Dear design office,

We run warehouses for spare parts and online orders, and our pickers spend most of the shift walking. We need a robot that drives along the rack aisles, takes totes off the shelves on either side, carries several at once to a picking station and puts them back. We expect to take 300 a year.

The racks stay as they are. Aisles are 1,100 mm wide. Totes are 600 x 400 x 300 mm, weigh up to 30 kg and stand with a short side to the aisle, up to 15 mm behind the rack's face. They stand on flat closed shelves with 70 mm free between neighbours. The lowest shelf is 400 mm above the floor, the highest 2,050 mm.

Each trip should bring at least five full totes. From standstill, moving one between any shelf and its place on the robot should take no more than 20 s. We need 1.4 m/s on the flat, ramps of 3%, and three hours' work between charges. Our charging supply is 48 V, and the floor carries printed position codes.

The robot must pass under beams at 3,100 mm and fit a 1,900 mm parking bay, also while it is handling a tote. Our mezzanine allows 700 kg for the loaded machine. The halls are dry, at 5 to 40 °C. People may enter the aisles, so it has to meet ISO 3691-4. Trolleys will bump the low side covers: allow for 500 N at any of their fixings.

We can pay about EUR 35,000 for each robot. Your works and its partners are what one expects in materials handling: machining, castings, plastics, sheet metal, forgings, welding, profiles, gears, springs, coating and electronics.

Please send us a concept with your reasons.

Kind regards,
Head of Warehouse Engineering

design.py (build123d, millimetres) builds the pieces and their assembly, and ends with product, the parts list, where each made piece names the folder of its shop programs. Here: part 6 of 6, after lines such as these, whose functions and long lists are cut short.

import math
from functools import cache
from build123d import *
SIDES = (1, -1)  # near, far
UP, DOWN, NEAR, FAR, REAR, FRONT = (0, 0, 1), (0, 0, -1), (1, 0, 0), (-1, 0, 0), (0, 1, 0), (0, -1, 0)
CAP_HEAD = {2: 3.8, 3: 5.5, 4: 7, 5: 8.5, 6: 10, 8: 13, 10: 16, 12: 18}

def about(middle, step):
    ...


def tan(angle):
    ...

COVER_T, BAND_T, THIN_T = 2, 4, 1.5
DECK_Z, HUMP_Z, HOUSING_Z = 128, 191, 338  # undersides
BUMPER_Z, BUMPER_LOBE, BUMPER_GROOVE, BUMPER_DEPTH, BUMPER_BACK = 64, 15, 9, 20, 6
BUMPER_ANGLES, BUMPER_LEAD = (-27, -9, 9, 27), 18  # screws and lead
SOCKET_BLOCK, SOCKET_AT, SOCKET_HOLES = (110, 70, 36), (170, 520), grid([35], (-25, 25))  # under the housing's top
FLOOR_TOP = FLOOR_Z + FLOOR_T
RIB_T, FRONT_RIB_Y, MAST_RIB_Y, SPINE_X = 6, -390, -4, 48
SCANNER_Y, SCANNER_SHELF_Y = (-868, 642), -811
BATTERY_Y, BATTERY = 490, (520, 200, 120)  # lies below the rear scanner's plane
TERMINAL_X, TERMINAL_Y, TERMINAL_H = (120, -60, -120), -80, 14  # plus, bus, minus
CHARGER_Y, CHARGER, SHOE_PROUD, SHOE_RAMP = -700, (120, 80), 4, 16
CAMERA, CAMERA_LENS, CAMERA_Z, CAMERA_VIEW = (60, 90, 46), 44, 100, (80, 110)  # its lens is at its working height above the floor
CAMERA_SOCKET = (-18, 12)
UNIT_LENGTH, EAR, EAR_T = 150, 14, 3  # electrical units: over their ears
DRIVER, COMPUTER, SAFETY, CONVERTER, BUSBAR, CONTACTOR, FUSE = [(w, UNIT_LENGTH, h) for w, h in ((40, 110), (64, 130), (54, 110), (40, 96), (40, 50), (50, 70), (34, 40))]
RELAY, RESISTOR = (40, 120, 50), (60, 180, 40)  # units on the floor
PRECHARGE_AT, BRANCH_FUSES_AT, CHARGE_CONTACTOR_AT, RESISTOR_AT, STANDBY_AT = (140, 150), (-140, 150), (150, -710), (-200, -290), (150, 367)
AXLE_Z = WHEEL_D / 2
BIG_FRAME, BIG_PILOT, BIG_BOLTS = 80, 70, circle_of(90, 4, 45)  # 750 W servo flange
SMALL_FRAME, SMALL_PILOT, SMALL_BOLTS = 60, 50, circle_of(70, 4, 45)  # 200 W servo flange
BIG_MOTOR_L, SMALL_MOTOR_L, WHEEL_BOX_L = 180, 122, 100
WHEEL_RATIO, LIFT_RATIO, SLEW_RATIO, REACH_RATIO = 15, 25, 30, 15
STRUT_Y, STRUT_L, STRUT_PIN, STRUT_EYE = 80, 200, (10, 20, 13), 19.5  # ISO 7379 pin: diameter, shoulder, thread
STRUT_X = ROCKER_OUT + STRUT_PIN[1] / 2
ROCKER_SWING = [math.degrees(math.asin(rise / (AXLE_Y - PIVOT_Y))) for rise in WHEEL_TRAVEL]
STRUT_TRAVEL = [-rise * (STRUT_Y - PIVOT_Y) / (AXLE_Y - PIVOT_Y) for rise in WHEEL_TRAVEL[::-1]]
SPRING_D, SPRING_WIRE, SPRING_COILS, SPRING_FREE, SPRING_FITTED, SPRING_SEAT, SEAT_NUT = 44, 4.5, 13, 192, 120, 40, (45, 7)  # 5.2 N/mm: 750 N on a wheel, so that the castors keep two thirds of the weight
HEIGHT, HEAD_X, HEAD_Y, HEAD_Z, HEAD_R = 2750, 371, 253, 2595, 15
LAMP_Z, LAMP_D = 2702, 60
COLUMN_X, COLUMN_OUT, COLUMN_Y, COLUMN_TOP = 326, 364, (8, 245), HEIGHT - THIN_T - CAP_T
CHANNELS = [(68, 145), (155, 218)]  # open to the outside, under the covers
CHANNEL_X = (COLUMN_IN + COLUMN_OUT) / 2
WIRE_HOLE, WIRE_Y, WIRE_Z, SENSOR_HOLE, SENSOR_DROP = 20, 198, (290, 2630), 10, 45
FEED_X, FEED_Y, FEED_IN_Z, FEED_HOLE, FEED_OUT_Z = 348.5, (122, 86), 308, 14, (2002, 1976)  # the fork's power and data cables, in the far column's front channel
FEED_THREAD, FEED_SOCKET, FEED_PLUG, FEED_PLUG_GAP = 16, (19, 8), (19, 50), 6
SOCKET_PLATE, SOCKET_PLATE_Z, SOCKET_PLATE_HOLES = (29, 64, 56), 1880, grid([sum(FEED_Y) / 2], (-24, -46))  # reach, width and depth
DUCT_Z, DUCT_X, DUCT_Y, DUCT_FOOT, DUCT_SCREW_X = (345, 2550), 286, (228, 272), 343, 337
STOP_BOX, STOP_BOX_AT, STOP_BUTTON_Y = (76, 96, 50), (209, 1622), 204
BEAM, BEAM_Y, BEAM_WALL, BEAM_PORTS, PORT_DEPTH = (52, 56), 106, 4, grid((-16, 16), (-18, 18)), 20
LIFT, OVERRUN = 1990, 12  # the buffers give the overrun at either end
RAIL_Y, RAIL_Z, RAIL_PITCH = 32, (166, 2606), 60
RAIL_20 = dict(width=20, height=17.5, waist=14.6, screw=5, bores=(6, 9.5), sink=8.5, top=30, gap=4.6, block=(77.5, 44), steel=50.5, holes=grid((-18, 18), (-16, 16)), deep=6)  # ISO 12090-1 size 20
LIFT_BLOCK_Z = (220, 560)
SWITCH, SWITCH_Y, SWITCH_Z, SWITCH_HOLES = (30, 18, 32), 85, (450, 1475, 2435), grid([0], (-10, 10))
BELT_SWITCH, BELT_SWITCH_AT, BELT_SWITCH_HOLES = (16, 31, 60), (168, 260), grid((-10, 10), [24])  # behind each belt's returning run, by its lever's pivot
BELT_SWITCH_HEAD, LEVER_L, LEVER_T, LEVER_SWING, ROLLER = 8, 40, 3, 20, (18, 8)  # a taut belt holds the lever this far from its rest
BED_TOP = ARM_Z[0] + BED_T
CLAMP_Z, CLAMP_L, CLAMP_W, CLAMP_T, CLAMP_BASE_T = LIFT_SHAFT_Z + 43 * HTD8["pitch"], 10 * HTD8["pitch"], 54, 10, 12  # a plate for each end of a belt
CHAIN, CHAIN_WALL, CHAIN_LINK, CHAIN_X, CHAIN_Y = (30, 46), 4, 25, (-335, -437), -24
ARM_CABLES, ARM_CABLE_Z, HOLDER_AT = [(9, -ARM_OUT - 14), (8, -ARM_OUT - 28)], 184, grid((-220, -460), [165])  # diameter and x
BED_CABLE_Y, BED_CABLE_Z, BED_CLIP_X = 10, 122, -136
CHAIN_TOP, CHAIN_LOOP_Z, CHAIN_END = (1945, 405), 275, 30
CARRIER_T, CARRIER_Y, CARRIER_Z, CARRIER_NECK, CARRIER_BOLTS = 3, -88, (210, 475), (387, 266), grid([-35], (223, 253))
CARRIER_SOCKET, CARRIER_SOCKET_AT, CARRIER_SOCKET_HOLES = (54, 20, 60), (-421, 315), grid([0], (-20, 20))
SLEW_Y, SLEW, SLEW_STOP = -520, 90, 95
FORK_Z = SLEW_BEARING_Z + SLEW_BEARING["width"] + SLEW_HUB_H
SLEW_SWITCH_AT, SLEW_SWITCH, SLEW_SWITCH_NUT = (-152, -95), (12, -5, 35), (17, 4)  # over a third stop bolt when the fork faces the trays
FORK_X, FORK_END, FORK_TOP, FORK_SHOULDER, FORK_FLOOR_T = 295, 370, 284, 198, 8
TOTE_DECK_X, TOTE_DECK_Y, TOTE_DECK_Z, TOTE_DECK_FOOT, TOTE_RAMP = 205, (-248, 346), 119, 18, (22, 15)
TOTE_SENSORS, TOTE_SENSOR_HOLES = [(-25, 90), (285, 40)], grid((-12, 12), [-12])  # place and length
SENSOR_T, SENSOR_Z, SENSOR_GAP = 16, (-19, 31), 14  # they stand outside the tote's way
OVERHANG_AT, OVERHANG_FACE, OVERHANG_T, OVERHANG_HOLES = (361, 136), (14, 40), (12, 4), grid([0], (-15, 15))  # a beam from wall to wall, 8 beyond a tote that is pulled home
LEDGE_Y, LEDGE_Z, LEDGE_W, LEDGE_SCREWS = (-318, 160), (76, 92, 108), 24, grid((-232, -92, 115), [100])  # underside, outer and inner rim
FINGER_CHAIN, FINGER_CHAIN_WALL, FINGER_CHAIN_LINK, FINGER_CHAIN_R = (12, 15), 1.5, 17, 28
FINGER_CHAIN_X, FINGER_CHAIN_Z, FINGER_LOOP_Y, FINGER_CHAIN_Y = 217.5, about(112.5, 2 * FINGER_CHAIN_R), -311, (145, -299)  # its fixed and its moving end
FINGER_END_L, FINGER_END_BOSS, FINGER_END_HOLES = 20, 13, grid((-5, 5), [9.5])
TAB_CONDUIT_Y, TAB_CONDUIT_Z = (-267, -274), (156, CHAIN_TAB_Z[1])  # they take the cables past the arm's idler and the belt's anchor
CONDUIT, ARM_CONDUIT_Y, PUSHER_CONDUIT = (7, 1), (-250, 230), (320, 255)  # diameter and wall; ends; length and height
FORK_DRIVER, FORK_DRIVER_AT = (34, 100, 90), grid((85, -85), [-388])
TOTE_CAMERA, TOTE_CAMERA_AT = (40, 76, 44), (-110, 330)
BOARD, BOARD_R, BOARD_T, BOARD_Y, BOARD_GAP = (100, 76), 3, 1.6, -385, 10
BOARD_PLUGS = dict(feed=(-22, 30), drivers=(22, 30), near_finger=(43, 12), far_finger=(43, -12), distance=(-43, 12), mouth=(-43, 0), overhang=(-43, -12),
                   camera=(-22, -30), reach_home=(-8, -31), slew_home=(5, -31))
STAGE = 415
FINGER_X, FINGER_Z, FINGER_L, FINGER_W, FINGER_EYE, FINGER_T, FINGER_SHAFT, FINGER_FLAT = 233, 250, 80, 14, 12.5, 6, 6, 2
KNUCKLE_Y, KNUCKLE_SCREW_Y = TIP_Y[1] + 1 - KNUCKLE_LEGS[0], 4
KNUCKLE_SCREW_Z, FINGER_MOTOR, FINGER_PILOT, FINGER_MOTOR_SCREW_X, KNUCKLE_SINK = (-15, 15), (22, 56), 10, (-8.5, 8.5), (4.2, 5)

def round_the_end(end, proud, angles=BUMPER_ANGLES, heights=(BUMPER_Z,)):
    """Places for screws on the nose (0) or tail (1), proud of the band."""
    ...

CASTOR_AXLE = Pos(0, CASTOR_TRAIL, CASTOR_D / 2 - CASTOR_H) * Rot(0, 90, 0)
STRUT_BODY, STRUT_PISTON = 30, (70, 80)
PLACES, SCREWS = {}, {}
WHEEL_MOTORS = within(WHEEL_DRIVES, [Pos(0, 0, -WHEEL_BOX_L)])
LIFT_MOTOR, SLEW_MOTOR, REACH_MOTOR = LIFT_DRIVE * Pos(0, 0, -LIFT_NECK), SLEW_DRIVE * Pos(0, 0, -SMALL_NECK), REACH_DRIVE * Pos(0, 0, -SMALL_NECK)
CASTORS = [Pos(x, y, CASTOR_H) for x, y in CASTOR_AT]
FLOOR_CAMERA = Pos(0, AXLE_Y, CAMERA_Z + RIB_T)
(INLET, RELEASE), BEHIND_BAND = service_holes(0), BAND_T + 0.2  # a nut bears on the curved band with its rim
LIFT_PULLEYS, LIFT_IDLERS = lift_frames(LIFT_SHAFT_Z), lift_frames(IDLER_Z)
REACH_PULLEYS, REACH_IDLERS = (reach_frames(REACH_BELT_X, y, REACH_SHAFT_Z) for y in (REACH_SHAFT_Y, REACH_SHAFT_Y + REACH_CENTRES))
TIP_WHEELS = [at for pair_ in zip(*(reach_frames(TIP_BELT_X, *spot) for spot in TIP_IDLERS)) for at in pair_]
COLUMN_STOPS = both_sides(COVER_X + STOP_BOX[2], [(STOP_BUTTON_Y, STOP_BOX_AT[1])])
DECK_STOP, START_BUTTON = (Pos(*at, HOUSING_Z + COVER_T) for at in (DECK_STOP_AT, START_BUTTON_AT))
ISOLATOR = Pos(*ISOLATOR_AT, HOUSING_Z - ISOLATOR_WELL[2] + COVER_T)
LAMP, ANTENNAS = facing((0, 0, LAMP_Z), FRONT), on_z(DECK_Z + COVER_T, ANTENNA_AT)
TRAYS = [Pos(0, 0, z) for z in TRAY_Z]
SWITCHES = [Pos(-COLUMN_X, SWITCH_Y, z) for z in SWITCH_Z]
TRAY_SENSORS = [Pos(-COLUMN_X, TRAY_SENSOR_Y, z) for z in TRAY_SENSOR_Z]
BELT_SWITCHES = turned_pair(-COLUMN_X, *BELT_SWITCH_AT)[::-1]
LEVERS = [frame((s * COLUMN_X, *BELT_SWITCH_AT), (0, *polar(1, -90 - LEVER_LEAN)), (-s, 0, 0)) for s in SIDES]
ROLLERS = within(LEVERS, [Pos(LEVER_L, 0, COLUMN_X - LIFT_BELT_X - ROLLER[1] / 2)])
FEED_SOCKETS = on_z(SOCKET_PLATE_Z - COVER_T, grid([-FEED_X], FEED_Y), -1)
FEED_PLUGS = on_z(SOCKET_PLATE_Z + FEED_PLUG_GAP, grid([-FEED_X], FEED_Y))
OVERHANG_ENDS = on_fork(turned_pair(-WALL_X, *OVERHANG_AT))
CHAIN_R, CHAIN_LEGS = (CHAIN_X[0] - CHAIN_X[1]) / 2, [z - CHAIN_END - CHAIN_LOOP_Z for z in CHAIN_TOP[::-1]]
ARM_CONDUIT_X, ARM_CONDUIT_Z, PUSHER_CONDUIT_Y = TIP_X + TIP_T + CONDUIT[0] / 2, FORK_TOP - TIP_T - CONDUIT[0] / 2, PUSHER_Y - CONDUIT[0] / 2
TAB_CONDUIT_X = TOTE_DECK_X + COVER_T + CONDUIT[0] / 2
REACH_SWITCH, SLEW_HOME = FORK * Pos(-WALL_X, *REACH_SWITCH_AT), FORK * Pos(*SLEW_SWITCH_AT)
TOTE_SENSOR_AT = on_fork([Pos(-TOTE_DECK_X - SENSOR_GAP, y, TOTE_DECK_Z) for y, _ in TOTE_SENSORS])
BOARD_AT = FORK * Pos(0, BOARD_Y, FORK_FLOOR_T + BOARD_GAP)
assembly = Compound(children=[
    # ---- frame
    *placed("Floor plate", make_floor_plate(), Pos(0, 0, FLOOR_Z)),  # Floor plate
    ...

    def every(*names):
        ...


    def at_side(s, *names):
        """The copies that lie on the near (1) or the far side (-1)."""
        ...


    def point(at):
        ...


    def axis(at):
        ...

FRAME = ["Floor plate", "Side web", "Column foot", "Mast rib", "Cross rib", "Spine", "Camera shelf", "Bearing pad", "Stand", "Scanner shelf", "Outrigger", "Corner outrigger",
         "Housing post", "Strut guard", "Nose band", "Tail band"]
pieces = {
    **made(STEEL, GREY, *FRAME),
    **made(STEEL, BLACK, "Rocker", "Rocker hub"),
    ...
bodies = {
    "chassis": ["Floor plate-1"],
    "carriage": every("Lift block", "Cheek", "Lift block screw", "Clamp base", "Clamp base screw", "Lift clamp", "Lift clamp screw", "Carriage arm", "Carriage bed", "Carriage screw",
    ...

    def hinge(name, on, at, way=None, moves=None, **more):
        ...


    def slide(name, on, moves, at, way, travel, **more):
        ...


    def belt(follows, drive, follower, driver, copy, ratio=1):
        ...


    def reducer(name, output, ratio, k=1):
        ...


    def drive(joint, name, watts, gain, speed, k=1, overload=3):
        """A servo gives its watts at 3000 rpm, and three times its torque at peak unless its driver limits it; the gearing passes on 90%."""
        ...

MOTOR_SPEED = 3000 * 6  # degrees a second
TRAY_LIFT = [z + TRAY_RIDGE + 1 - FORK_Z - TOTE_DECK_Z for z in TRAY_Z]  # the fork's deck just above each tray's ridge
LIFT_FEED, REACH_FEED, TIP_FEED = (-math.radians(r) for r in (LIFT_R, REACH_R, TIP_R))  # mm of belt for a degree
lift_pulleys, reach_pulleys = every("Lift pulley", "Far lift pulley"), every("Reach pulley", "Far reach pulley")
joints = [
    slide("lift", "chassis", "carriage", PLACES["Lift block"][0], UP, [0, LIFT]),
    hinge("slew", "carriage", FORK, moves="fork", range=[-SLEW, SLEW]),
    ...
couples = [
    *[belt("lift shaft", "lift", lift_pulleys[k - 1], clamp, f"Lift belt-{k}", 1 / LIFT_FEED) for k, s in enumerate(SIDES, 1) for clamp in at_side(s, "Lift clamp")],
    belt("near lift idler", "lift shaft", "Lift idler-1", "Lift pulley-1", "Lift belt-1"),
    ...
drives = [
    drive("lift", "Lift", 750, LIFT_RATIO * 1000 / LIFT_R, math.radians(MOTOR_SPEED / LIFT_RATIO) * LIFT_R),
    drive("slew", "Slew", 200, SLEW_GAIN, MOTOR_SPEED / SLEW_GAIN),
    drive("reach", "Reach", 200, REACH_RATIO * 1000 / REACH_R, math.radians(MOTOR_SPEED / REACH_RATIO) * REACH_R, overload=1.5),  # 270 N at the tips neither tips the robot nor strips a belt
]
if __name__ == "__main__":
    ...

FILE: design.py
    stops = [
        {"joint": "lift", "at": 0, "between": ["Buffer pad-1", "Lift buffer-1"]},
        {"joint": "lift", "at": LIFT, "between": ["Buffer pad-2", "Top buffer-1"]},
        {"joint": "reach", "at": 0, "between": ["Middle arm-1", "Outer buffer-1"]},
        {"joint": "reach", "at": STAGE, "between": ["Middle arm-1", "Outer buffer-2"]},
        {"joint": "near finger", "at": 90, "between": ["Finger-1", "Near front arm-1"]},
        {"joint": "far finger", "at": 90, "between": ["Finger-2", "Far front arm-1"]},
    ]
    loops, springs, followers = [], [], []
    for k, (s, side) in enumerate(zip(SIDES, ("near", "far")), 1):
        bodies |= {
            f"{side} rocker": at_side(s, "Rocker", "Rocker hub", "Inner bush", "Outer bush", "Wheel gearbox", "Wheel motor", "Wheel gearbox screw", "Lower strut pin"),
            f"{side} wheel": at_side(s, "Wheel output", "Wheel hub", "Wheel tread", "Wheel screw"),
            f"{side} wheel rotor": at_side(s, "Wheel rotor"),
            f"{side} strut": at_side(s, "Strut body", "Spring seat", "Strut spring"),
            f"{side} strut rod": at_side(s, "Strut rod"),
            f"{side} lift idler": at_side(s, "Lift idler"),
            f"{side} switch lever": at_side(s, "Switch lever"),
            f"{side} switch roller": at_side(s, "Switch roller"),
            f"{side} reach idler": at_side(s, "Reach idler"),
            f"{side} middle arm": at_side(s, "Middle arm", "Outer block", "Outer block screw", "Belt dog", "Dog screw", "Reach clamp", "Reach clamp screw", "Inner rail",
                                          "Inner rail screw", "Inner buffer", "Arm idler stud", "Stud washer", "Stud nut", "Arm belt"),
            f"{side} inner idler": [f"Arm idler-{2 * k - 1}"],
            f"{side} outer idler": [f"Arm idler-{2 * k}"],
            f"{side} finger": at_side(s, "Finger", "Finger shaft"),
        }
        eye = Pos(s * STRUT_X, STRUT_Y, AXLE_Z)
        joints += [
            hinge(f"{side} rocker", "chassis", PLACES["Rocker hub"][k - 1], NEAR, range=ROCKER_SWING),
            hinge(f"{side} wheel", f"{side} rocker", PLACES["Wheel tread"][k - 1], NEAR),
            hinge(f"{side} wheel rotor", f"{side} rocker", WHEEL_MOTORS[k - 1], NEAR),
            hinge(f"{side} strut", f"{side} rocker", eye, NEAR),
            slide(f"{side} strut rod", f"{side} strut", f"{side} strut rod", eye * Pos(0, 0, STRUT_PISTON[1]), UP, STRUT_TRAVEL),
            hinge(f"{side} lift idler", "chassis", LIFT_IDLERS[k - 1], NEAR),
            hinge(f"{side} switch lever", "chassis", LEVERS[k - 1] * Pos(0, 0, BELT_SWITCH[0]), NEAR, range=[-LEVER_SWING, LEVER_SWING]),
            hinge(f"{side} switch roller", f"{side} switch lever", ROLLERS[k - 1], NEAR),
            hinge(f"{side} reach idler", "fork", REACH_IDLERS[k - 1], NEAR),
            hinge(f"{side} inner idler", f"{side} middle arm", TIP_WHEELS[2 * k - 2], NEAR),
            hinge(f"{side} outer idler", f"{side} middle arm", TIP_WHEELS[2 * k - 1], NEAR),
            hinge(f"{side} finger", "front arms", PLACES["Finger"][k - 1], (0, s, 0), range=[0, 90]),
        ]
        loops += [{"between": [f"{side} strut rod", "chassis"], "at": point(eye * Pos(0, 0, STRUT_L)), "axis": NEAR}]
        followers += [{"joint": f"{side} switch lever", "between": [f"Switch roller-{k}", f"Lift belt-{k}"], "toward": -1}]
        springs += [{"copy": f"Strut spring-{k}", "from": [f"{side} strut", point(eye * Pos(0, 0, SPRING_SEAT))], "to": [f"{side} strut rod", point(eye * Pos(0, 0, SPRING_SEAT + SPRING_FITTED))]}]
        couples += [
            reducer("Wheel", f"{side} wheel", WHEEL_RATIO, k),
            belt(f"{side} reach idler", "reach shaft", f"Reach idler-{k}", reach_pulleys[k - 1], f"Reach belt-{k}"),
            belt(f"{side} inner idler", "reach" if s > 0 else "far reach", f"Arm idler-{2 * k - 1}", f"Anchor grip-{k}", f"Arm belt-{k}", 1 / TIP_FEED),
        ]
        drives += [
            drive(f"{side} wheel", "Wheel", 750, WHEEL_RATIO, MOTOR_SPEED / WHEEL_RATIO, k),
            {"joint": f"{side} finger", "by": [f"Finger motor-{k}", f"Finger shaft-{k}"], "rated": 1, "peak": 2, "speed": 180},
        ]
    couples += [  # anchored to the fork, the belts on the middle arms send the front arms twice as far
        belt("second stage", "near inner idler", "Arm grip-1", "Arm idler-1", "Arm belt-1", TIP_FEED),
        belt("near outer idler", "near inner idler", "Arm idler-2", "Arm idler-1", "Arm belt-1"),
        belt("far outer idler", "second stage", "Arm idler-4", "Arm grip-2", "Arm belt-2", 1 / TIP_FEED),
    ]
    for k, at in enumerate(CASTORS, 1):
        bodies |= {f"castor {k}": [f"Castor fork-{k}"], f"castor wheel {k}": [f"Castor wheel-{k}"]}
        joints += [hinge(f"castor {k}", "chassis", at), hinge(f"castor wheel {k}", f"castor {k}", at * CASTOR_AXLE, NEAR)]

    def joined(how, first, second):
        """Each copy of the first piece to the one copy of the second, or to the one on its own side."""
        others = every(second)
        return [[copy, others[k * len(others) // len(PLACES[first])], how] for k, copy in enumerate(every(first))]

    ON_WEBS = ("Outrigger", "Housing post", "Strut guard")
    joins = [
        *[j for name in FRAME[1:] if name not in (*ON_WEBS, "Camera shelf") for j in joined("weld", name, "Floor plate")],  # MAG fillets
        *[j for name in (*ON_WEBS, "Column foot") for j in joined("weld", name, "Side web")],
        *[j for name in ("Cross rib", "Mast rib") for j in joined("weld", "Side web", name) + joined("weld", "Spine", name)],
        *[[copy, f"Side web-{k // 2 + 1}", "weld"] for k, copy in enumerate(every("Stand")[:len(CASTORS)])],
        *joined("weld", "Spine", "Camera shelf"), *joined("weld", "Scanner shelf", "Nose band"),
        *joined("weld", "Rocker hub", "Rocker"), *joined("weld", "Carriage arm", "Carriage bed"),
        *joined("weld", "Deck well", "Deck"), *joined("weld", "Camera hood", "Deck"), *joined("weld", "Wheel hump", "Deck"),  # TIG stitches, ground flush
        *joined("weld", "Housing wall", "Housing top"), *joined("weld", "Isolator well", "Housing top"), *joined("weld", "Head end", "Head hood"),
        *joined("weld", "Near corner cover", "Fork lid"), *joined("weld", "Far corner cover", "Fork lid"),
        *joined("weld", "Tray bracket", "Tray"),  # spot welds
        *joined("weld", "Bracket end", "Tray bracket"), *joined("weld", "Pusher conduit", "Pusher"), *joined("weld", "Tab conduit", "Chain tab"),  # TIG; the conduits by stitches
        *[[f"Arm conduit-{k}", f"{side} front arm-1", "weld"] for k, side in enumerate(("Near", "Far"), 1)],
        *joined("press", "Inner bush", "Rocker hub"), *joined("press", "Outer bush", "Rocker hub"),
        *joined("press", "Bearing inner ring", "Reach shaft"), *joined("press", "Torque bush", "Torque lug"),
        *[[f"Wall dowel-{k}", copy, "press"] for k, copy in enumerate(("Fork floor-1", "Near wall-1", "Fork floor-1", "Far wall-1"), 1)],  # the rear ones slide in the floor's slots
        *joined("press", "Carriage dowel", "Carriage arm"),
        *joined("clamp", "Far lift pulley", "Lift shaft"), *joined("clamp", "Far reach pulley", "Reach shaft"),
        *[[copy, f"{column} column-1", "snap"] for s, column in zip(SIDES, ("Near", "Far")) for copy in at_side(s, "Grommet", "Switch grommet", "Feed grommet", "Chain grommet")],
        *[[f"Cover grommet-{k}", f"{column} column cover-1", "snap"] for k, column in enumerate(("Near", "Far"), 1)],
    ]

    def put(way, travel, *copies):
        return [{"put": list(copies), "from": way, "travel": travel}]

    def each(way, travel, *names):
        """One step for each piece, with all its copies."""
        return [step for name in names for step in put(way, travel, *every(name))]

    def bring(path, *copies):
        return [{"put": list(copies), "path": path}]

    def screw_in(*names, only=None, room=2):
        """Each copy comes along its own axis."""
        steps = []
        for name in names:
            ways = {}
            for copy, at in zip(every(name), PLACES[name]):
                if only is None or copy in only:
                    ways.setdefault(tuple(axis(at)), []).append(copy)
            length = int(SCREWS[name].rpartition("x")[2]) if name in SCREWS else 25
            steps += [step for way, copies in ways.items() for step in put(way, length + room, *copies)]
        return steps

    def screw_side(s, *names):
        return screw_in(*names, only=at_side(s, *names))

    def built(name, *steps):
        return [{"group": name, "steps": sum(steps, [])}]

    def group(name, way, travel, *steps):
        return built(name, *steps) + put(way, travel, f"@{name}")

    def on_both(steps):
        """steps(s, k, out, inward) for the near and the far side."""
        return [step for k, s in enumerate(SIDES, 1) for step in steps(s, k, (s, 0, 0), (-s, 0, 0))]

    def wound(*copies):
        return [{"put": [copy], "in_place": "wound"} for copy in copies]

    def threaded(copy):
        return [{"put": [copy], "in_place": "threaded"}]

    def unit(name, k=1):
        return [f"{name} {part}-{k}" for part in ("gearbox", "output", "motor", "rotor")]

    def where(name, test):
        return [copy for copy, at in zip(every(name), PLACES[name]) if test(at.position.Z)]

    def belt_clamp(s, lower):
        """The lower end of a lift belt is clamped on the bench, the upper one when the belt lies round its pulleys."""
        plate, screws = ([copy for copy in where(name, lambda z: (z < CLAMP_Z) == lower) if copy in at_side(s, name)] for name in ("Lift clamp", "Lift clamp screw"))
        return bring([(0, 7, 0), (-70 * s, 0, 0)], *plate) + screw_in("Lift clamp screw", only=screws)

    under_blocks = where("Lift rail screw", lambda z: any(abs(z - middle) < (RAIL_20["block"][0] + CAP_HEAD[5]) / 2 for middle in LIFT_BLOCK_Z))
    order = [
        *each(UP, 350, *FRAME),
        *put(DOWN, 120, *every("Castor plate", "Castor fork", "Castor wheel")), *screw_in("Castor screw"),
        *on_both(lambda s, k, out, inward: [
            *put(out, 20, f"Pivot pin-{k}"), *put(inward, 20, f"Pivot washer-{k}"), *screw_in("Pivot screw", only=[f"Pivot screw-{k}"]),
            *group(f"wheel unit {k}", out, 400,
                   put(out, 20, f"Rocker-{k}"), put(out, 20, f"Rocker hub-{k}"), put(inward, 20, f"Inner bush-{k}"), put(out, 20, f"Outer bush-{k}"),
                   put(inward, 60, *unit("Wheel", k)), screw_side(s, "Wheel gearbox screw"), put(out, 40, f"Wheel hub-{k}", f"Wheel tread-{k}"), screw_side(s, "Wheel screw")),
            *put(out, 20, f"Pivot washer-{k + 2}"), *screw_in("Pivot screw", only=[f"Pivot screw-{k + 2}"]),
            *put(out, 100, f"Adjusting arm-{k}"), *screw_side(s, "Adjusting arm screw"),  # it is swung up and locked only after the strut is pinned
            *group(f"strut {k}", out, 100, put(UP, 20, f"Strut body-{k}", f"Strut rod-{k}"), put(DOWN, 180, f"Strut spring-{k}"), put(DOWN, 60, f"Spring seat-{k}")),
            *put(out, 40, f"Lower strut pin-{k}", f"Upper strut pin-{k}")]),
        *each(UP, 150, "Scanner", "Floor camera", "Charging contacts", "Charge contactor", "Brake resistor", "Precharge relay", "Branch fuses", "Standby supply", "Plate spacer", "Electrics plate"),
        *screw_in("Scanner screw", "Floor unit screw", "Plate screw", "Levelling screw"), *screw_in("Charging inlet", "Inlet nut", "Release switch", "Release contacts"),
        *group("lift drive", UP, 320,
               put(UP, 20, "Lift shaft-1"), put(REAR, 20, "Lift key-2"), put(NEAR, 400, *unit("Lift")), each(FAR, 300, "Torque arm"), screw_in("Lift collar screw", "Lift gearbox screw"),
               on_both(lambda s, k, out, inward: put(out, 110, f"Pillow block-{k}", f"Pillow ring-{k}")), screw_in("Pillow set screw"),
               put(REAR, 20, "Lift key-1"), each(NEAR, 60, "Lift pulley"), screw_in("Lift set screw"),
               each(FAR, 60, "Far lift pulley"), screw_in("Lift hub screw")),  # it is tightened once both belts are clamped and taut, with the carriage on its buffers
        *each(UP, 10, "Pillow washer"), *screw_in("Pillow screw"),
        *group("torque lug", UP, 150, each(UP, 20, "Torque lug"), each(FAR, 20, "Torque bush")), *screw_in("Torque screw"), *each(UP, 10, "Lug washer"), *screw_in("Lug screw"),
        *group("mast", UP, 320,
               each(UP, 20, "Near column"), each(FAR, 50, "Tray beam", "Head beam", "Far column"), screw_in("Beam screw", "Low beam screw"),
               on_both(lambda s, k, out, inward: put(inward, 50, *at_side(s, "Lift rail", "Lift block")) + put(inward, 50, *at_side(s, "Stop angle"))),
               screw_in("Lift rail screw", only=set(every("Lift rail screw")) - set(under_blocks), room=100),
               [{**step, "aside": {copy: [0, 0, 2 * RAIL_PITCH] for copy in every("Lift block")}} for step in screw_in("Lift rail screw", only=under_blocks, room=100)],
               screw_in("Stop angle screw", room=100),
               each(UP, 12, "Lift buffer"), each(DOWN, 12, "Top buffer"),
               on_both(lambda s, k, out, inward: put(inward, 70, f"Nip guard-{k}")), screw_in("Guard screw"),
               each(UP, 120, "Tensioner"),
               on_both(lambda s, k, out, inward: put(inward, 50, f"Idler plate-{k}") + put(inward, 50, f"Lift idler-{k}", f"Lift idler sleeve-{k}")), screw_in("Lift idler screw"),
               each(UP, 20, "Column cap"), screw_in("Column cap screw", "Tension screw")),
        *on_both(lambda s, k, out, inward: [step for name in ("Foot washer", "Foot screw") for step in bring([(-140 * s, 0, 0), (0, 0, 30), (0, -1100, 0)], *at_side(s, name))]),
        *on_both(lambda s, k, out, inward: bring([(0, 0, 200), (60 * s, 0, 0)], *at_side(s, "Mast shim"))),
        *on_both(lambda s, k, out, inward: put(inward, 60, *at_side(s, "Grommet"))), *each(NEAR, 20, "Switch grommet", "Feed grommet"),
        *group("socket plate", FAR, 40, each(UP, 20, "Socket plate"), each(DOWN, 20, "Power socket", "Data socket"), each(UP, 20, "Socket nut")), *screw_in("Socket plate screw"),
        *each(UP, 150, "Servo driver", "Computer", "Safety controller", "Converter", "Distribution block", "Contactor", "Main fuse"), *screw_in("Unit screw", room=150),
        *each(UP, 320, "Battery"), *screw_in("Battery screw"),
        *group("deck", UP, 100, each(UP, 20, "Deck"), each(DOWN, 40, "Deck well"), each(UP, 20, "Camera hood", "Wheel hump", "Antenna"), each(DOWN, 20, "Antenna nut")), *screw_in("Deck screw"),
        *on_both(lambda s, k, out, inward: group(f"cheek {k}", inward, 100, put(UP, 20, f"Cheek-{k}"), put(REAR, 30, f"Clamp base-{k}"),
                                                        put(DOWN, 20, f"Buffer pad-{2 * k - 1}"), put(UP, 20, f"Buffer pad-{2 * k}"), screw_side(s, "Clamp base screw", "Pad screw"), belt_clamp(s, True))),
        *screw_in("Lift block screw"), *wound(*every("Lift belt")),
        *on_both(lambda s, k, out, inward: belt_clamp(s, False)),
        *each(NEAR, 60, "Lift switch", "Tray sensor"), *on_both(lambda s, k, out, inward: put(inward, 60, *at_side(s, "Belt switch", "Switch lever", "Switch roller"))),
        *screw_in("Lift switch screw", "Tray sensor screw", "Belt switch screw"),
        *bring([(0, -20, 0), (0, 0, 32), (0, -150, 0)], "Front panel-1"), *screw_in("Front panel screw"),
        *group("carriage frame", UP, 480,
               each(UP, 20, "Carriage bed"), on_both(lambda s, k, out, inward: put(out, 20, f"Carriage arm-{k}")), each(UP, 60, "Ring gear", "Slew buffer"),
               put(UP, 40, *every("Slew outer ring", "Slew inner ring")), screw_in("Outer ring screw"), each(UP, 20, "Slew hub"),
               each(FAR, 40, "Chain carrier", "Cable holder"), each(DOWN, 20, "Bed clip"), each(REAR, 30, "Carriage socket"), screw_in("Carrier screw", "Holder screw", "Carriage socket screw")),
        *each(FRONT, 120, "Carriage shim"), *screw_in("Carriage dowel", "Carriage screw"), *each(FRONT, 80, "Carriage tie", "Tie shim"), *screw_in("Tie screw"),
        *group("fork", UP, 80,
               each(UP, 20, "Fork floor"), put(UP, 70, *unit("Slew")), each(REAR, 20, "Pinion key"), each(DOWN, 50, "Slew pinion"), screw_in("Pinion set screw"), each(DOWN, 20, "Slew post"),
               each(UP, 20, "Slew switch"), put(UP, 40, "Switch nut-1"), put(DOWN, 20, "Switch nut-2"),
               group("reach drive", UP, 50,
                     put(UP, 20, "Reach shaft-1"), put(UP, 20, "Reach key-2"), put(NEAR, 320, *unit("Reach")), put(UP, 20, "Reach key-1"), each(NEAR, 60, "Reach pulley"),
                     each(FAR, 60, "Far reach pulley"), screw_in("Reach hub screw"),  # it is tightened once the pusher has squared the two arms
                     on_both(lambda s, k, out, inward: put(out, 20, f"Bearing inner ring-{k}", f"Bearing outer ring-{k}")), screw_in("Reach set screw")),
               screw_in("Gearbox screw"), each(UP, 100, "Tote camera", "Fork driver", "Board standoff", "Fork board"), screw_in("Fork unit screw", "Board screw"),
               group("tote deck", UP, 130, each(UP, 20, "Tote deck"), each(FAR, 30, "Sensor spacer", "Distance sensor", "Mouth sensor"), screw_in("Sensor screw")),
               screw_in("Tote deck screw"), each(NEAR, 30, "Cable ledge"), screw_in("Ledge screw"), each(FAR, 10, "Ledge nut"),
               put(UP, 60, "Finger chain end-1"), screw_in("Fixed end screw"),
               on_both(lambda s, k, out, inward: group(
                   f"arm {k}", out, 80,
                   put(out, 20, f"{('Near', 'Far')[k - 1]} wall-1"), put(inward, 30, *at_side(s, "Outer rail", "Outer block")), put(inward, 40, *at_side(s, "Reach stop")),
                   put(inward, 40, f"Reach idler-{k}", f"Reach idler sleeve-{k}"), put(out, 20, f"Reach idler washer-{k}"), put(out, 20, f"Jack block-{k}"),
                   screw_side(s, "Outer rail screw", "Reach stop screw", "Outer buffer", "Reach idler screw", "Jack block screw"),
                   group(f"jack {k}", FRONT, 32, put(FRONT, 20, f"Jack screw-{k}"), put(REAR, 30, f"Jack nut-{k}")),
                   (each(inward, 40, "Reach switch", "Overhang sensor", "Wave washer") + screw_in("Reach switch screw", "Overhang screw")) * (s < 0),
                   (each(inward, 40, "Reflector") + screw_in("Reflector screw")) * (s > 0),
                   group(f"middle arm {k}", inward, 40,
                         put(out, 20, f"Middle arm-{k}"), put(inward, 40, f"Belt dog-{k}"), screw_side(s, "Dog screw"), put(inward, 30, *at_side(s, "Arm idler", "Arm idler stud")),
                         put(out, 20, *at_side(s, "Stud washer")), put(out, 20, *at_side(s, "Stud nut"))), screw_side(s, "Outer block screw"),
                   put(inward, 30, *at_side(s, "Inner rail", "Inner block")), screw_side(s, "Inner rail screw"), put(inward, 20, *at_side(s, "Inner buffer")),
                   put(inward, 30, *at_side(s, "Anchor spacer")), put(inward, 30, f"Anchor grip-{k}"), screw_side(s, "Anchor screw"),
                   wound(f"Arm belt-{k}"), put(inward, 30, f"Arm grip-{k}"),
                   group(f"front arm {k}", inward, 40,
                         put(UP, 20, f"{('Near', 'Far')[k - 1]} front arm-1"), put(out, 40, f"Arm conduit-{k}"),
                         group(f"knuckle {k}", out, 40,
                               put(UP, 20, f"Knuckle-{k}"), put(DOWN, 40, f"Finger-{k}"), put(FRONT, 30, f"Finger motor-{k}", f"Finger shaft-{k}"), screw_side(s, "Finger motor screw")),
                         screw_side(s, "Knuckle screw")),
                   screw_side(s, "Inner block screw", "Arm grip screw"))),
               each(DOWN, 20, "Wall dowel"), screw_in("Wall screw", "Reach collar screw"), wound(*every("Reach belt")),

               on_both(lambda s, k, out, inward: bring([(0, 0, -6), (60 * s, 0, 0)], f"Reach clamp-{k}")), screw_in("Reach clamp screw", room=60),
               built("pusher", each(UP, 20, "Pusher"), each(FRONT, 20, "Pusher conduit")), bring([(0, 0, -25), (0, 130, 0), (0, 0, 200)], "@pusher"), screw_in("Pusher screw"),
               group("chain tab", FRONT, 60, each(UP, 20, "Chain tab"), put(NEAR, 20, "Tab conduit-1"), put(NEAR, 20, "Tab conduit-2"), put(NEAR, 20, "Finger chain end-2"), screw_in("Moving end screw")), screw_in("Chain tab screw"),
               threaded("Finger chain-1"), each(UP, 20, "Nose post"), screw_in("Nose post screw"),
               put(NEAR, 40, "Near rim-1"), put(FAR, 40, "Far rim-1"), screw_in("Rim screw"),
               put(NEAR, 40, "Near side cover-1"), put(FAR, 40, "Far side cover-1"), screw_in("Side cover screw"),
               group("fork hood", UP, 300, each(UP, 20, "Fork lid"), each(DOWN, 20, "Near corner cover", "Far corner cover")), screw_in("Lid screw"),
               each(DOWN, 300, "Nose panel"), each(DOWN, 20, "Nose bar"), screw_in("Nose bar screw"), each(UP, 20, "Nose cap"), screw_in("Nose cap screw")),
        *screw_in("Inner ring screw"),
        *each(FRONT, 70, "Chain hanger", "Chain stay"), *screw_in("Hanger screw"), *each(UP, 120, "Chain end"), *screw_in("Upper chain screw", "Lower chain screw"), *threaded("Cable chain-1"),
        *each(UP, 20, "Power plug", "Data plug"),  # they pass through the bare holes, with the grommets already on their cables
        *put(FRONT, 15, *every("Chain grommet")[:2]), *put(REAR, 15, *every("Chain grommet")[2:]),
        *on_both(lambda s, k, out, inward: put(out, 30, f"Lower column cover-{k}") + put(out, 30, f"{('Near', 'Far')[k - 1]} column cover-1") + put(out, 20, f"Cover grommet-{k}")),
        *screw_in("Column cover screw"),
        *each(REAR, 60, "Cable duct"), *screw_in("Duct screw"),
        *on_both(lambda s, k, out, inward: put(out, 20, *at_side(s, "Stop box spacer")) + group(f"stop box {k}", out, 60, put(out, 20, f"Stop box-{k}"), put(out, 20, f"Stop button-{k}", f"Stop collar-{k}"), put(inward, 60, f"Stop contacts-{k}"))),
        *screw_in("Stop box screw"), *each(DOWN, 100, "Head soffit"), *screw_in("Soffit screw"),
        *group("head", UP, 170, each(UP, 20, "Head hood"), on_both(lambda s, k, out, inward: put(out, 20, f"Head end-{k}")), each(FRONT, 20, "Lamp"), each(REAR, 20, "Lamp nut")), *screw_in("Hood screw"),
        *[step for k in range(1, len(TRAYS) + 1) for step in built(
            f"tray {k}", put(UP, 20, f"Tray-{k}"), put(DOWN, 20, f"Tray bracket-{2 * k - 1}", f"Tray bracket-{2 * k}"), put(DOWN, 60, f"Bracket end-{2 * k - 1}", f"Bracket end-{2 * k}"),
            put(UP, 40, f"Tray corner-{2 * k - 1}", f"Tray corner-{2 * k}"), put(DOWN, 15, f"Tray corner screw-{2 * k - 1}", f"Tray corner screw-{2 * k}"))
          + bring([(0, 0, 40), (0, 650, 0)], f"@tray {k}")],
        *screw_in("Tray screw"),
        *on_both(lambda s, k, out, inward: put(out, 20, f"Skirt-{k}")), *screw_in("Skirt screw"),
        *group("housing", REAR, 720,
               each(UP, 20, "Housing wall", "Housing top"), each(DOWN, 30, "Isolator well"), each(UP, 30, "Isolator knob", "Start button"), put(UP, 20, "Stop button-3", "Stop collar-3"),
               each(DOWN, 20, "Isolator switch", "Start button nut"), put(DOWN, 20, "Stop contacts-3"), each(DOWN, 20, "Housing socket"), screw_in("Housing socket screw")),
        *each(REAR, 20, "Housing hatch"), *screw_in("Housing screw", "Hatch screw"), *each(FRONT, 200, "Front bumper"), *each(REAR, 200, "Rear bumper"), *screw_in("Bumper screw", "Bumper end screw"),
    ]

    # ============================================================ cables
    def cable(d, *way, finish="black rubber"):
        """Runs straight between corners bent to over three diameters. to() moves on from the last corner; a body's name holds for the corners after it."""
        body, on, corners = "chassis", [], []
        for step in way:
            if isinstance(step, str):
                body = step
            else:
                corners.append(Vector(*(step.get(k, v) for k, v in zip("xyz", corners[-1]))) if isinstance(step, dict) else Vector(step))
                on.append(body)
        runs = [(b - a).normalized() for a, b in zip(corners, corners[1:])]
        through = [(on[0], corners[0], runs[0])]
        for body, corner, before, after in zip(on[1:], corners[1:], runs, runs[1:]):
            leg = 3.2 * d * tan(before.get_angle(after) / 2)
            through += [(body, corner - before * leg, before), (body, corner + after * leg, after)]
        through += [(on[-1], corners[-1], runs[-1])]
        through = [b for a, b in zip([None] + through, through) if not a or (b[1] - a[1]).length > 1]
        return {"d": d, "finish": finish, "through": [[body, [round(v, 1) for v in at], [round(v, 3) for v in run]] for body, at, run in through]}

    to, RED = dict, "red rubber"

    def over(end, level):
        """On to a socket, from above or below."""
        return (*end[:2], level), end

    def link(d, start, end, level, body="chassis", **more):
        return cable(d, body, start, to(z=level), *over(end, level), **more)

    def sockets(size, at):
        """The front (-1), middle and rear (1) socket of a cased unit."""
        return lambda which, dx=0, dy=0: point(at * Pos(dx, which * (size[1] - 2 * EAR) / 3 + dy, size[2]))

    near_driver, far_driver, lift_driver = (sockets(DRIVER, at) for at in PLACES["Servo driver"])
    slew_driver, reach_driver = (sockets(FORK_DRIVER, at) for at in PLACES["Fork driver"])
    computer, safety, converter, busbar, contactor, fuse, precharge, branch, standby, resistor = (sockets(size, PLACES[name][0]) for name, size in {
        "Computer": COMPUTER, "Safety controller": SAFETY, "Converter": CONVERTER, "Distribution block": BUSBAR, "Contactor": CONTACTOR, "Main fuse": FUSE,
        "Precharge relay": RELAY, "Branch fuses": RELAY, "Standby supply": RELAY, "Brake resistor": RESISTOR}.items())
    plus, battery_bus, minus = ((x, BATTERY_Y + TERMINAL_Y, FLOOR_TOP + BATTERY[2] + TERMINAL_H) for x in TERMINAL_X)
    isolator = [point(ISOLATOR * Pos(13 * s, 15 * s, -COVER_T - 60)) for s in SIDES]
    board = {name: point(BOARD_AT * Pos(*at, BOARD_T)) for name, at in BOARD_PLUGS.items()}

    def motor_sockets(motor, size, length):
        """Power with brake, and encoder."""
        return [point(motor * Pos(s * 0.15 * size, size / 2, -0.9 * length)) for s in SIDES]

    def wheel_cables(side, driver, motor, levels):
        return [cable(d, driver(-1, dx), to(z=level), to(x=end[0], y=135 - end[2]), to(z=end[2]), f"{side} rocker", end)
                for d, dx, level, end in zip((8, 6), (5, -5), levels, motor_sockets(motor, BIG_FRAME, BIG_MOTOR_L))]

    def bumper_lead(end, angle):
        return [point(round_the_end(end, proud, [angle])[0]) for proud in (-60, 0)]

    def through_housing(d, dy, *ways, **more):
        """A lead to the housing's plug, and its other half from the socket on; both stay above the rear scanner's plane."""
        z, y = HOUSING_Z - SOCKET_BLOCK[2] / 2, SOCKET_AT[1] + dy
        ends = about(SOCKET_AT[0], SOCKET_BLOCK[0])
        return [cable(d, start, to(z=level), to(x=x, y=y), to(z=z), to(x=end), **more) for (start, level, x), end in zip(ways, ends)]

    def charge_cables(d, start, level, lane, k, **more):
        """To the charging contactor's rear, and from its side to the contact block."""
        (x, y), z = CHARGE_CONTACTOR_AT, 64
        return [cable(d, start, to(z=level), to(x=lane, y=52), to(z=z), to(y=-500 + 10 * k), to(x=x + 12 * k, y=-590 + 10 * k), to(y=y + RELAY[1] / 2 - EAR), **more),
                cable(d, (x - RELAY[0] / 2, CHARGER_Y + 20 * k, z - 10), to(x=CHARGER[0] / 2), **more)]

    def tail_cable(d, start, end, *way, **more):
        """Round the battery's end, below the rear scanner's plane, to the back of a part in the tail band."""
        return cable(d, start, to(z=end.position.Z), *way, to(x=272, y=380), to(y=608), point(end * Pos(0, 0, -36)), point(end), **more)

    def stop_cable(s, start, level, y):
        return cable(5, start, to(z=level), to(x=s * 235, y=y + 30), to(x=s * 280, y=y, z=WIRE_Z[0]), to(x=s * CHANNEL_X), to(z=WIRE_Z[0] + 100),
                     to(y=STOP_BUTTON_Y, z=WIRE_Z[0] + 200), to(z=STOP_BOX_AT[1]), point(COLUMN_STOPS[s < 0] * Pos(0, 0, -THIN_T - 40)))

    def switch_lead(at):
        return point(at * Pos(SWITCH[0] / 2, 0, -SWITCH[2] / 2))

    def switch_cable(k):
        z = SWITCH_Z[k]
        past_sockets = [to(z=SOCKET_PLATE_Z - 200), to(y=CHANNELS[0][1] - 4.5, z=SOCKET_PLATE_Z - 140)] * (z > SOCKET_PLATE_Z)
        return cable(4, safety(-1, 9 - 9 * k, -10), to(z=270), to(x=-238 - 6 * k, y=BEAM_Y + 5 * (k - 1)), to(x=-280, z=WIRE_Z[0]), to(x=-CHANNEL_X), *past_sockets,
                     to(z=z - 130), to(y=SWITCH_Y, z=z - 75), to(z=z - SENSOR_DROP), *over(switch_lead(SWITCHES[k]), z - SENSOR_DROP))

    def tray_cable(k):
        """Down the duct behind the far column; the upper sensors' cables lie deeper in it."""
        end, level = ((safety(0), 200), (safety(0, -9, -3), 190), (safety(0, -9, 3), 190), (safety(1, -9, -3), 182), (safety(1, -9, 3), 192))[k]
        start = point(TRAY_SENSORS[k] * Pos(OVERHANG_T[0] / 2, 0, -OVERHANG_FACE[1] / 2))
        return cable(4, start, to(z=start[2] - 16), to(y=DUCT_Y[0] + 10 + 6 * k), to(z=level), *over(end, level))

    def fork_feed(k, start, level, *end):
        """Three plugged lengths: up the far column; down the chain; and along the carriage, through the slewing bearing and round a loop that takes up the twist."""
        y, s, (fixed, moving), (d, arm_x) = FEED_Y[k], SIDES[k], CHAIN_X, ARM_CABLES[k]
        loop, bevel, arch = CHAIN_LOOP_Z - CHAIN_R, 30, CHAIN_TOP[1] + 40 + 14 * k
        below, above = point(FEED_SOCKETS[k] * Pos(0, 0, FEED_SOCKET[1])), point(FEED_PLUGS[k] * Pos(0, 0, FEED_PLUG[1]))
        low, high = ((moving + 38 * (1 - k), CARRIER_Y + 10, level) for level in about(CARRIER_SOCKET_AT[1], CARRIER_SOCKET[2]))
        return [
            cable(d, start, to(z=level), to(x=-150, y=y), to(x=-215, z=FEED_IN_Z), to(x=7 - COLUMN_OUT), to(z=below[2] - 90), to(x=below[0], z=below[2] - 30), below),
            cable(d, above, to(z=FEED_OUT_Z[k]), to(y=COLUMN_Y[0] + 7), to(x=fixed, y=CHAIN_Y - 10 + 9 * k), to(z=CHAIN_TOP[0] - CHAIN_END),
                  "carriage", to(z=loop + bevel), to(x=fixed - bevel, z=loop), to(x=moving + bevel), to(x=moving, z=loop + bevel), to(z=arch), *over(high, arch)),
            cable(d, "carriage", low, to(z=250 - 14 * k), to(x=arm_x), to(z=ARM_CABLE_Z), to(y=SLEW_Y + s * BED_CABLE_Y), to(z=BED_CABLE_Z), to(x=10 * s), to(z=BED_TOP + 10),
                  "fork", to(z=FORK_Z + 70), to(y=SLEW_Y + 80), to(x=75 * s), to(y=SLEW_Y - 80), to(x=50 * s, y=SLEW_Y - 150), *end),
        ]

    def fork_motor_cables(driver, motor, way):
        return [cable(d, "fork", driver(0, 0, -5 * s), *way(end, s), end) for d, s, end in zip((6, 5), SIDES, motor_sockets(motor, SMALL_FRAME, SMALL_MOTOR_L))]

    def finger_cable(s, plug):
        """Through the conduits on arm, pusher and tab, and through the fingers' chain, whose half circle moves as the middle arms do."""
        x, back, level, (low, high) = FINGER_CHAIN_X + 2.2 * s, SLEW_Y + TAB_CONDUIT_Y[s < 0], FORK_Z + 55 - 3 * s, (FORK_Z + z for z in FINGER_CHAIN_Z)
        half, behind = PUSHER_CONDUIT[0] / 2 + 15, FORK_Z + PUSHER_CONDUIT[1]
        across = [(-half, SLEW_Y + PUSHER_CONDUIT_Y, behind), to(x=half)] * (s < 0)
        loop, bevel = SLEW_Y + FINGER_LOOP_Y - FINGER_CHAIN_R, 16
        return cable(4, "front arms", (s * FINGER_X, SLEW_Y + KNUCKLE_Y - 46, FORK_Z + FINGER_Z + FINGER_MOTOR[0] / 2), to(z=FORK_Z + ARM_CONDUIT_Z),
                     to(x=s * ARM_CONDUIT_X, y=SLEW_Y + ARM_CONDUIT_Y[1] + 15), to(y=back), *across, (TAB_CONDUIT_X, back, behind), to(z=high),
                     to(x=x, y=SLEW_Y + FINGER_CHAIN_Y[1] + FINGER_END_L / 2 + 2 * s + 1),
                     "near middle arm", to(y=loop + bevel), to(y=loop, z=high - bevel), to(z=low + bevel), to(y=loop + bevel, z=low),
                     "fork", to(y=SLEW_Y + LEDGE_Y[1] + 28 - 3 * s), to(z=FORK_Z + 44), to(x=140 + 3 * s), to(y=SLEW_Y - 120), to(y=SLEW_Y - 200, z=level),
                     to(x=plug[0], y=SLEW_Y - 335), *over(plug, level))

    def sensor_cable(k, plug):
        """Out of the sensor's end, inboard of the belt dog, and through the tote deck's side."""
        start, level = TOTE_SENSOR_AT[k] * Pos(-SENSOR_T / 2, -TOTE_SENSORS[k][1] / 2, -8), FORK_Z + 52 + 6 * k
        y = start.position.Y
        return cable(4, "fork", point(start), to(y=y - 12), to(x=-TOTE_DECK_X - SENSOR_GAP / 2, y=y - 36), to(y=y - 62), to(z=level), to(x=-140), to(y=SLEW_Y - 200),
                     to(x=plug[0], y=SLEW_Y - 335), *over(plug, level))

    # Rails
    #   48 V: battery, 160 A peak > fuse 125 A > housing socket > isolator > contactor > distribution block, on 25 mm2. The drives take 70 A in all; the computer keeps their peaks apart.
    #   The precharge relay bridges the contactor for half a second before it closes. The lift driver's chopper holds the rail under 58 V through the brake resistor.
    #   Charging, 60 A: contact block > charging contactor > fuse 80 A > the contactor's live side, behind the isolator, on 10 mm2. The shoes are dead until the pilot finds the dock.
    #   Charging by hand, 30 A: inlet in the tail > fuse 40 A > the same live side, on 6 mm2. No coil lies in this path, so it wakes a flat or tripped battery.
    #   Brake release: the standby supply, kept full from the 4 A branch, > key switch > both wheels' brakes, 0.8 A for an hour. Its changeover contacts take the brakes off their drivers,
    #   and its two openers hold the safety controller in a stop; about 100 N then push the robot. The lift's and the fork's brakes stay closed.
    #   24 V: the contactor's live side > fuse 15 A > converter, 14 A > branch fuses: 4 A computer, floor camera and lamp; 4 A safety controller, scanners, coils and brakes; 3 A fork.
    #   5 V: the fork board's regulator, 0.3 A > its controller, its CAN transceiver and the fingers' encoders.
    # Loads and inputs
    #   wheel motors and lift motor, 20 A, 60 A peak: a servo driver each, by a 4 mm2 power cable with the brake's pair, and an encoder cable.
    #   slew motor, 5 A, 15 A peak, and reach motor, 5 A, limited to 7.5 A: a fork driver each, cabled likewise, and fed by the fork's power cable.
    #   finger motors 0.3 A, with their encoders: the fork board's two bridges, by a six-core cable each. They find their zero on the stop at 90 degrees.
    #   distance, mouth and overhang sensors, tote camera, reach switch, slew switch: the fork board's inputs and CAN, by a cable each.
    #   Lift, slew and wheels start only with the arms in and the overhang sensor's beam clear.
    #   The wheels also wait until the lowest lift switch sees the carriage, and no full tray lies over an empty one.
    #   three stop buttons, two bumpers, two scanners, start button, key switch, three lift switches, two belt switches and five tray sensors: inputs of the safety controller, by a cable each.
    #   A stop brakes the drives, takes their torque off through the bus cables (CAN and two channels of safe torque off), and drops the contactor. The brakes close by their springs.
    #   The same two channels drop the two relays in the fingers' supply. Either lift belt holds the carriage alone.
    #   A belt that falls under about 80 N is pushed in by its switch's sprung roller, and the switch stops the lift.
    #   The belts run open. The scanners' fields meet 0.6 m out from each skirt and enclose the wedge that carriage and mast hide; whoever crosses them stops every drive.
    #   floor camera, two antennas, lamp: the computer. There is no fan.
    cables = [
        link(10, plus, fuse(1), 215, finish=RED),
        *through_housing(10, 15, (fuse(0, 0, 8), 250, 70), (isolator[0], 215, 300), finish=RED),
        *through_housing(10, -15, (contactor(1), 235, 45), (isolator[1], 215, 270), finish=RED),
        link(10, contactor(-1, -6), busbar(1, 4), 160, finish=RED),
        link(10, minus, busbar(0, 0, 8), 305),
        link(5, contactor(0, 8, 10), fuse(0, 0, -10), 145, finish=RED),
        link(5, fuse(-1, 4, 10), converter(1, -5), 187, finish=RED),
        link(5, busbar(1, -7, 10), converter(1, 5, 10), 170),
        link(4, contactor(-1, 8, -10), precharge(1), 140, finish=RED),
        link(4, precharge(0), busbar(-1, -7, -12), 125, finish=RED),
        link(4, safety(0, 9, -3), precharge(-1), 256),
        link(8, busbar(-1, -5, 10), near_driver(1), 195),
        link(8, busbar(-1, -5), lift_driver(1), 210),
        link(8, busbar(-1, 5), far_driver(1), 225),
        link(6, converter(-1, -5, -11), branch(1), 240),
        link(5, branch(-1, -5, 5), computer(-1, 0, -11), 205),
        link(5, branch(-1, -5, -5), safety(-1, 9), 195),
        link(5, computer(0, -8), safety(0, 9, 10), 200),
        link(5, safety(0, 9, -10), far_driver(0, -5, 8), 215),
        link(5, far_driver(0, 5), lift_driver(0, -5), 180),
        link(5, lift_driver(0, 5), near_driver(0, -5), 180),
        link(5, near_driver(0, 5), battery_bus, 275),
        link(5, far_driver(0, -5, -8), branch(0, -5, -5), 190),
        link(4, safety(0, 9, 3), contactor(0, -6, -12), 262),
        tail_cable(6, fuse(1, 6, 11), Pos(0, 0, -5) * INLET * Pos(0, 0, -14), finish=RED),
        tail_cable(6, busbar(1, 4, 11), Pos(0, 0, 5) * INLET * Pos(0, 0, -14)),
        tail_cable(8, standby(1), Pos(0, 0, 10) * RELEASE * Pos(0, 0, -BEHIND_BAND - 40), to(x=240)),
        link(4, branch(0, -5, 5), standby(-1, 5, -6), 198),
        link(4, standby(0, 0, -6), near_driver(1, 5, 11), 180),
        link(4, standby(-1, -5, -6), far_driver(1, 0, 11), 214),
        link(4, standby(-1, -5, 6), safety(1, 9, 0), 230),
        *charge_cables(8, fuse(-1, -3, -10), 245, 61, -1, finish=RED),
        *charge_cables(8, busbar(0, 4, -10), 236, 72, 0),
        *charge_cables(4, safety(0, -9, -10), 314, 82, 1),
        cable(6, lift_driver(-1, 0, -11), to(z=213), to(x=-45, y=60), to(x=-64, y=24), to(z=85), to(y=-185), to(x=-130, y=-225, z=105), *over(resistor(1), 105)),
        *wheel_cables("near", near_driver, WHEEL_MOTORS[0], (190, 205)),
        *wheel_cables("far", far_driver, WHEEL_MOTORS[1], (205, 190)),
        *[link(d, lift_driver(-1, 5 * s), end, level) for d, s, end, level in zip((8, 6), SIDES, motor_sockets(LIFT_MOTOR, BIG_FRAME, BIG_MOTOR_L), (191, 201))],
        cable(6, computer(-1, 10, -9), to(z=235), to(x=CAMERA_SOCKET[0], y=35), to(z=CAMERA_Z + RIB_T + CAMERA_SOCKET[1]), point(FLOOR_CAMERA * Pos(CAMERA_SOCKET[0], CAMERA[1] / 2, CAMERA_SOCKET[1]))),
        *[cable(4, computer(-1, 10 * (s > 0), 9), to(z=255 + 5 * s), to(x=88 * s, y=30), to(z=85), to(y=-790), *over(point(at * Pos(0, 0, -14)), 85)) for s, at in zip(SIDES, ANTENNAS)],
        cable(5, computer(-1, -10), to(z=WIRE_Z[0] + 14), to(x=-240, y=WIRE_Y - 4), to(x=-280, z=WIRE_Z[0]), to(x=-CHANNEL_X), to(z=WIRE_Z[1]), to(x=-266), to(y=64), to(z=LAMP_Z), to(x=0), point(LAMP * Pos(0, 0, -14))),
        cable(6, safety(-1, 9, 9), to(z=225), to(x=-64, y=50), to(z=64), to(y=-560), to(x=-100, y=-620), to(y=-750), to(x=0, y=-775, z=112), to(y=SCANNER_Y[0] + 40)),
        cable(4, safety(-1, 0, 9), to(z=245), to(x=-76, y=40), to(z=BUMPER_Z), to(y=-540), to(x=-130, y=-620), to(y=-790), *bumper_lead(0, -BUMPER_LEAD)),
        cable(6, safety(1, 9, 9), to(z=195), to(x=-272, y=372), to(z=135), to(y=610), to(x=-220, y=SCANNER_Y[1]), to(x=-40)),  # both drop below the rear scanner's plane in the mast's shadow
        cable(4, safety(1, -9, 9), to(z=180), to(x=-282, y=352), to(z=BUMPER_Z), to(x=-272, y=400), to(y=605), *bumper_lead(1, BUMPER_LEAD)),
        *through_housing(5, 0, (safety(1, 0, -2), 268, -60), (point(DECK_STOP * Pos(0, 0, -COVER_T - 40)), 268, 250)),
        *through_housing(4, -28, (safety(1, -9, -10), 282, 90), (point(START_BUTTON * Pos(0, 0, -14)), 282, 245)),
        stop_cable(1, safety(0, -2, -10), 276, WIRE_Y),
        stop_cable(-1, safety(0, -9, 10), WIRE_Z[0], WIRE_Y + 4),
        *[switch_cable(k) for k in range(len(SWITCH_Z))],
        *[tray_cable(k) for k in range(len(TRAY_SENSORS))],
        *[link(4, point(at * Pos(BELT_SWITCH[0] / 2, 0, BELT_SWITCH[2] - BELT_SWITCH_HEAD)), safety(-1, -9, dy), 328) for at, dy in zip(BELT_SWITCHES, (9, 0))],
        *fork_feed(0, busbar(-1, 4, -10), 275, to(y=SLEW_Y - 290), to(y=SLEW_Y - 325, z=FORK_Z + 110), to(z=FORK_Z + 180), *over(slew_driver(-1, 0, 4), FORK_Z + 180)),
        *fork_feed(1, branch(0, 5), 295, to(y=SLEW_Y - 315), *over(board["feed"], FORK_Z + 70)),
        link(8, slew_driver(1), reach_driver(1), FORK_Z + 130, "fork"),
        link(5, board["drivers"], reach_driver(-1, 0, 4), FORK_Z + 118, "fork"),
        link(5, reach_driver(-1, 0, -5), slew_driver(-1, 0, -5), FORK_Z + 130, "fork"),
        *fork_motor_cables(slew_driver, SLEW_MOTOR, lambda end, s: [to(z=FORK_Z + 155 + 6 * s), to(x=100 + 6 * s, y=SLEW_Y - 320), to(z=FORK_Z + 66), to(y=SLEW_Y + 250), to(y=end[1], z=end[2])]),
        *fork_motor_cables(reach_driver, REACH_MOTOR, lambda end, s: [to(z=end[2]), to(x=end[0])]),
        finger_cable(1, board["near_finger"]),
        finger_cable(-1, board["far_finger"]),
        sensor_cable(0, board["distance"]),
        sensor_cable(1, board["mouth"]),
        cable(4, "fork", point(OVERHANG_ENDS[0] * Pos(OVERHANG_T[0] / 2, 0, -OVERHANG_FACE[1] / 2)), to(z=FORK_Z + 80), to(x=-170), to(y=SLEW_Y - 200),
              to(x=board["overhang"][0], y=SLEW_Y - 335), *over(board["overhang"], FORK_Z + 80)),
        cable(5, "fork", (TOTE_CAMERA_AT[0], SLEW_Y + TOTE_CAMERA_AT[1], FORK_Z + FORK_FLOOR_T + TOTE_CAMERA[2]), to(z=FORK_Z + 90), to(y=SLEW_Y - 200), to(x=-50, y=SLEW_Y - 260), to(y=SLEW_Y - 335), *over(board["camera"], FORK_Z + 90)),
        cable(4, "fork", switch_lead(REACH_SWITCH), to(z=FORK_Z + 160), to(x=-180), to(z=FORK_Z + 108), to(x=-60, y=SLEW_Y - 340), *over(board["reach_home"], FORK_Z + 108)),
        cable(4, "fork", point(SLEW_HOME * Pos(0, 0, SLEW_SWITCH[2])), to(z=FORK_Z + 100), to(y=SLEW_Y - 200), to(x=-42, y=SLEW_Y - 290), to(y=SLEW_Y - 335), *over(board["slew_home"], FORK_Z + 100)),
    ]

    product = {
        "name": "Case-handling tote robot",
        "yearly": 300,
        "pieces": pieces, "bodies": bodies, "joins": joins, "joints": joints, "couples": couples, "stops": stops, "loops": loops, "springs": springs, "followers": followers,
        "drives": drives, "cables": cables, "order": order,
        "slings": [["Cable chain-1", "chassis", "carriage"], ["Finger chain-1", "fork", "front arms"]],
        "rolls": {"along": FRONT, "wheels": [["near wheel", "Wheel tread-1"], ["far wheel", "Wheel tread-2"], *[[f"castor wheel {k}", f"Castor wheel-{k}"] for k in range(1, 5)]]},
        "tools": [{"on": "Tote deck-1", "at": [0, SLEW_Y + 45, FORK_Z + TOTE_DECK_Z], "payload_kg": 30}],
        "carries": [{"on": [copy], "newtons": 300} for copy in every("Tray", "Tote deck")],
        "show": [
            {"move": {"roll": 600}, "seconds": 0.8},
            {"move": {"lift": 1150}, "seconds": 2},
            {"move": {"slew": SLEW}, "seconds": 0.8},
            {"move": {"reach": STAGE}, "seconds": 0.8},
            {"move": {"near finger": 90, "far finger": 90}, "seconds": 0.5},
            {"move": {"reach": 0}, "seconds": 0.8},
            {"move": {"slew": 0, "lift": TRAY_LIFT[2]}, "seconds": 0.8},
            {"move": {"reach": 402}, "seconds": 0.8},
            {"move": {"near finger": 0, "far finger": 0}, "seconds": 0.5},
            {"move": {"reach": 0}, "seconds": 0.8},
        ],
        "spec": {"grams": 400000, "size": [970, 1699, HEIGHT], "volts": 48},
    }
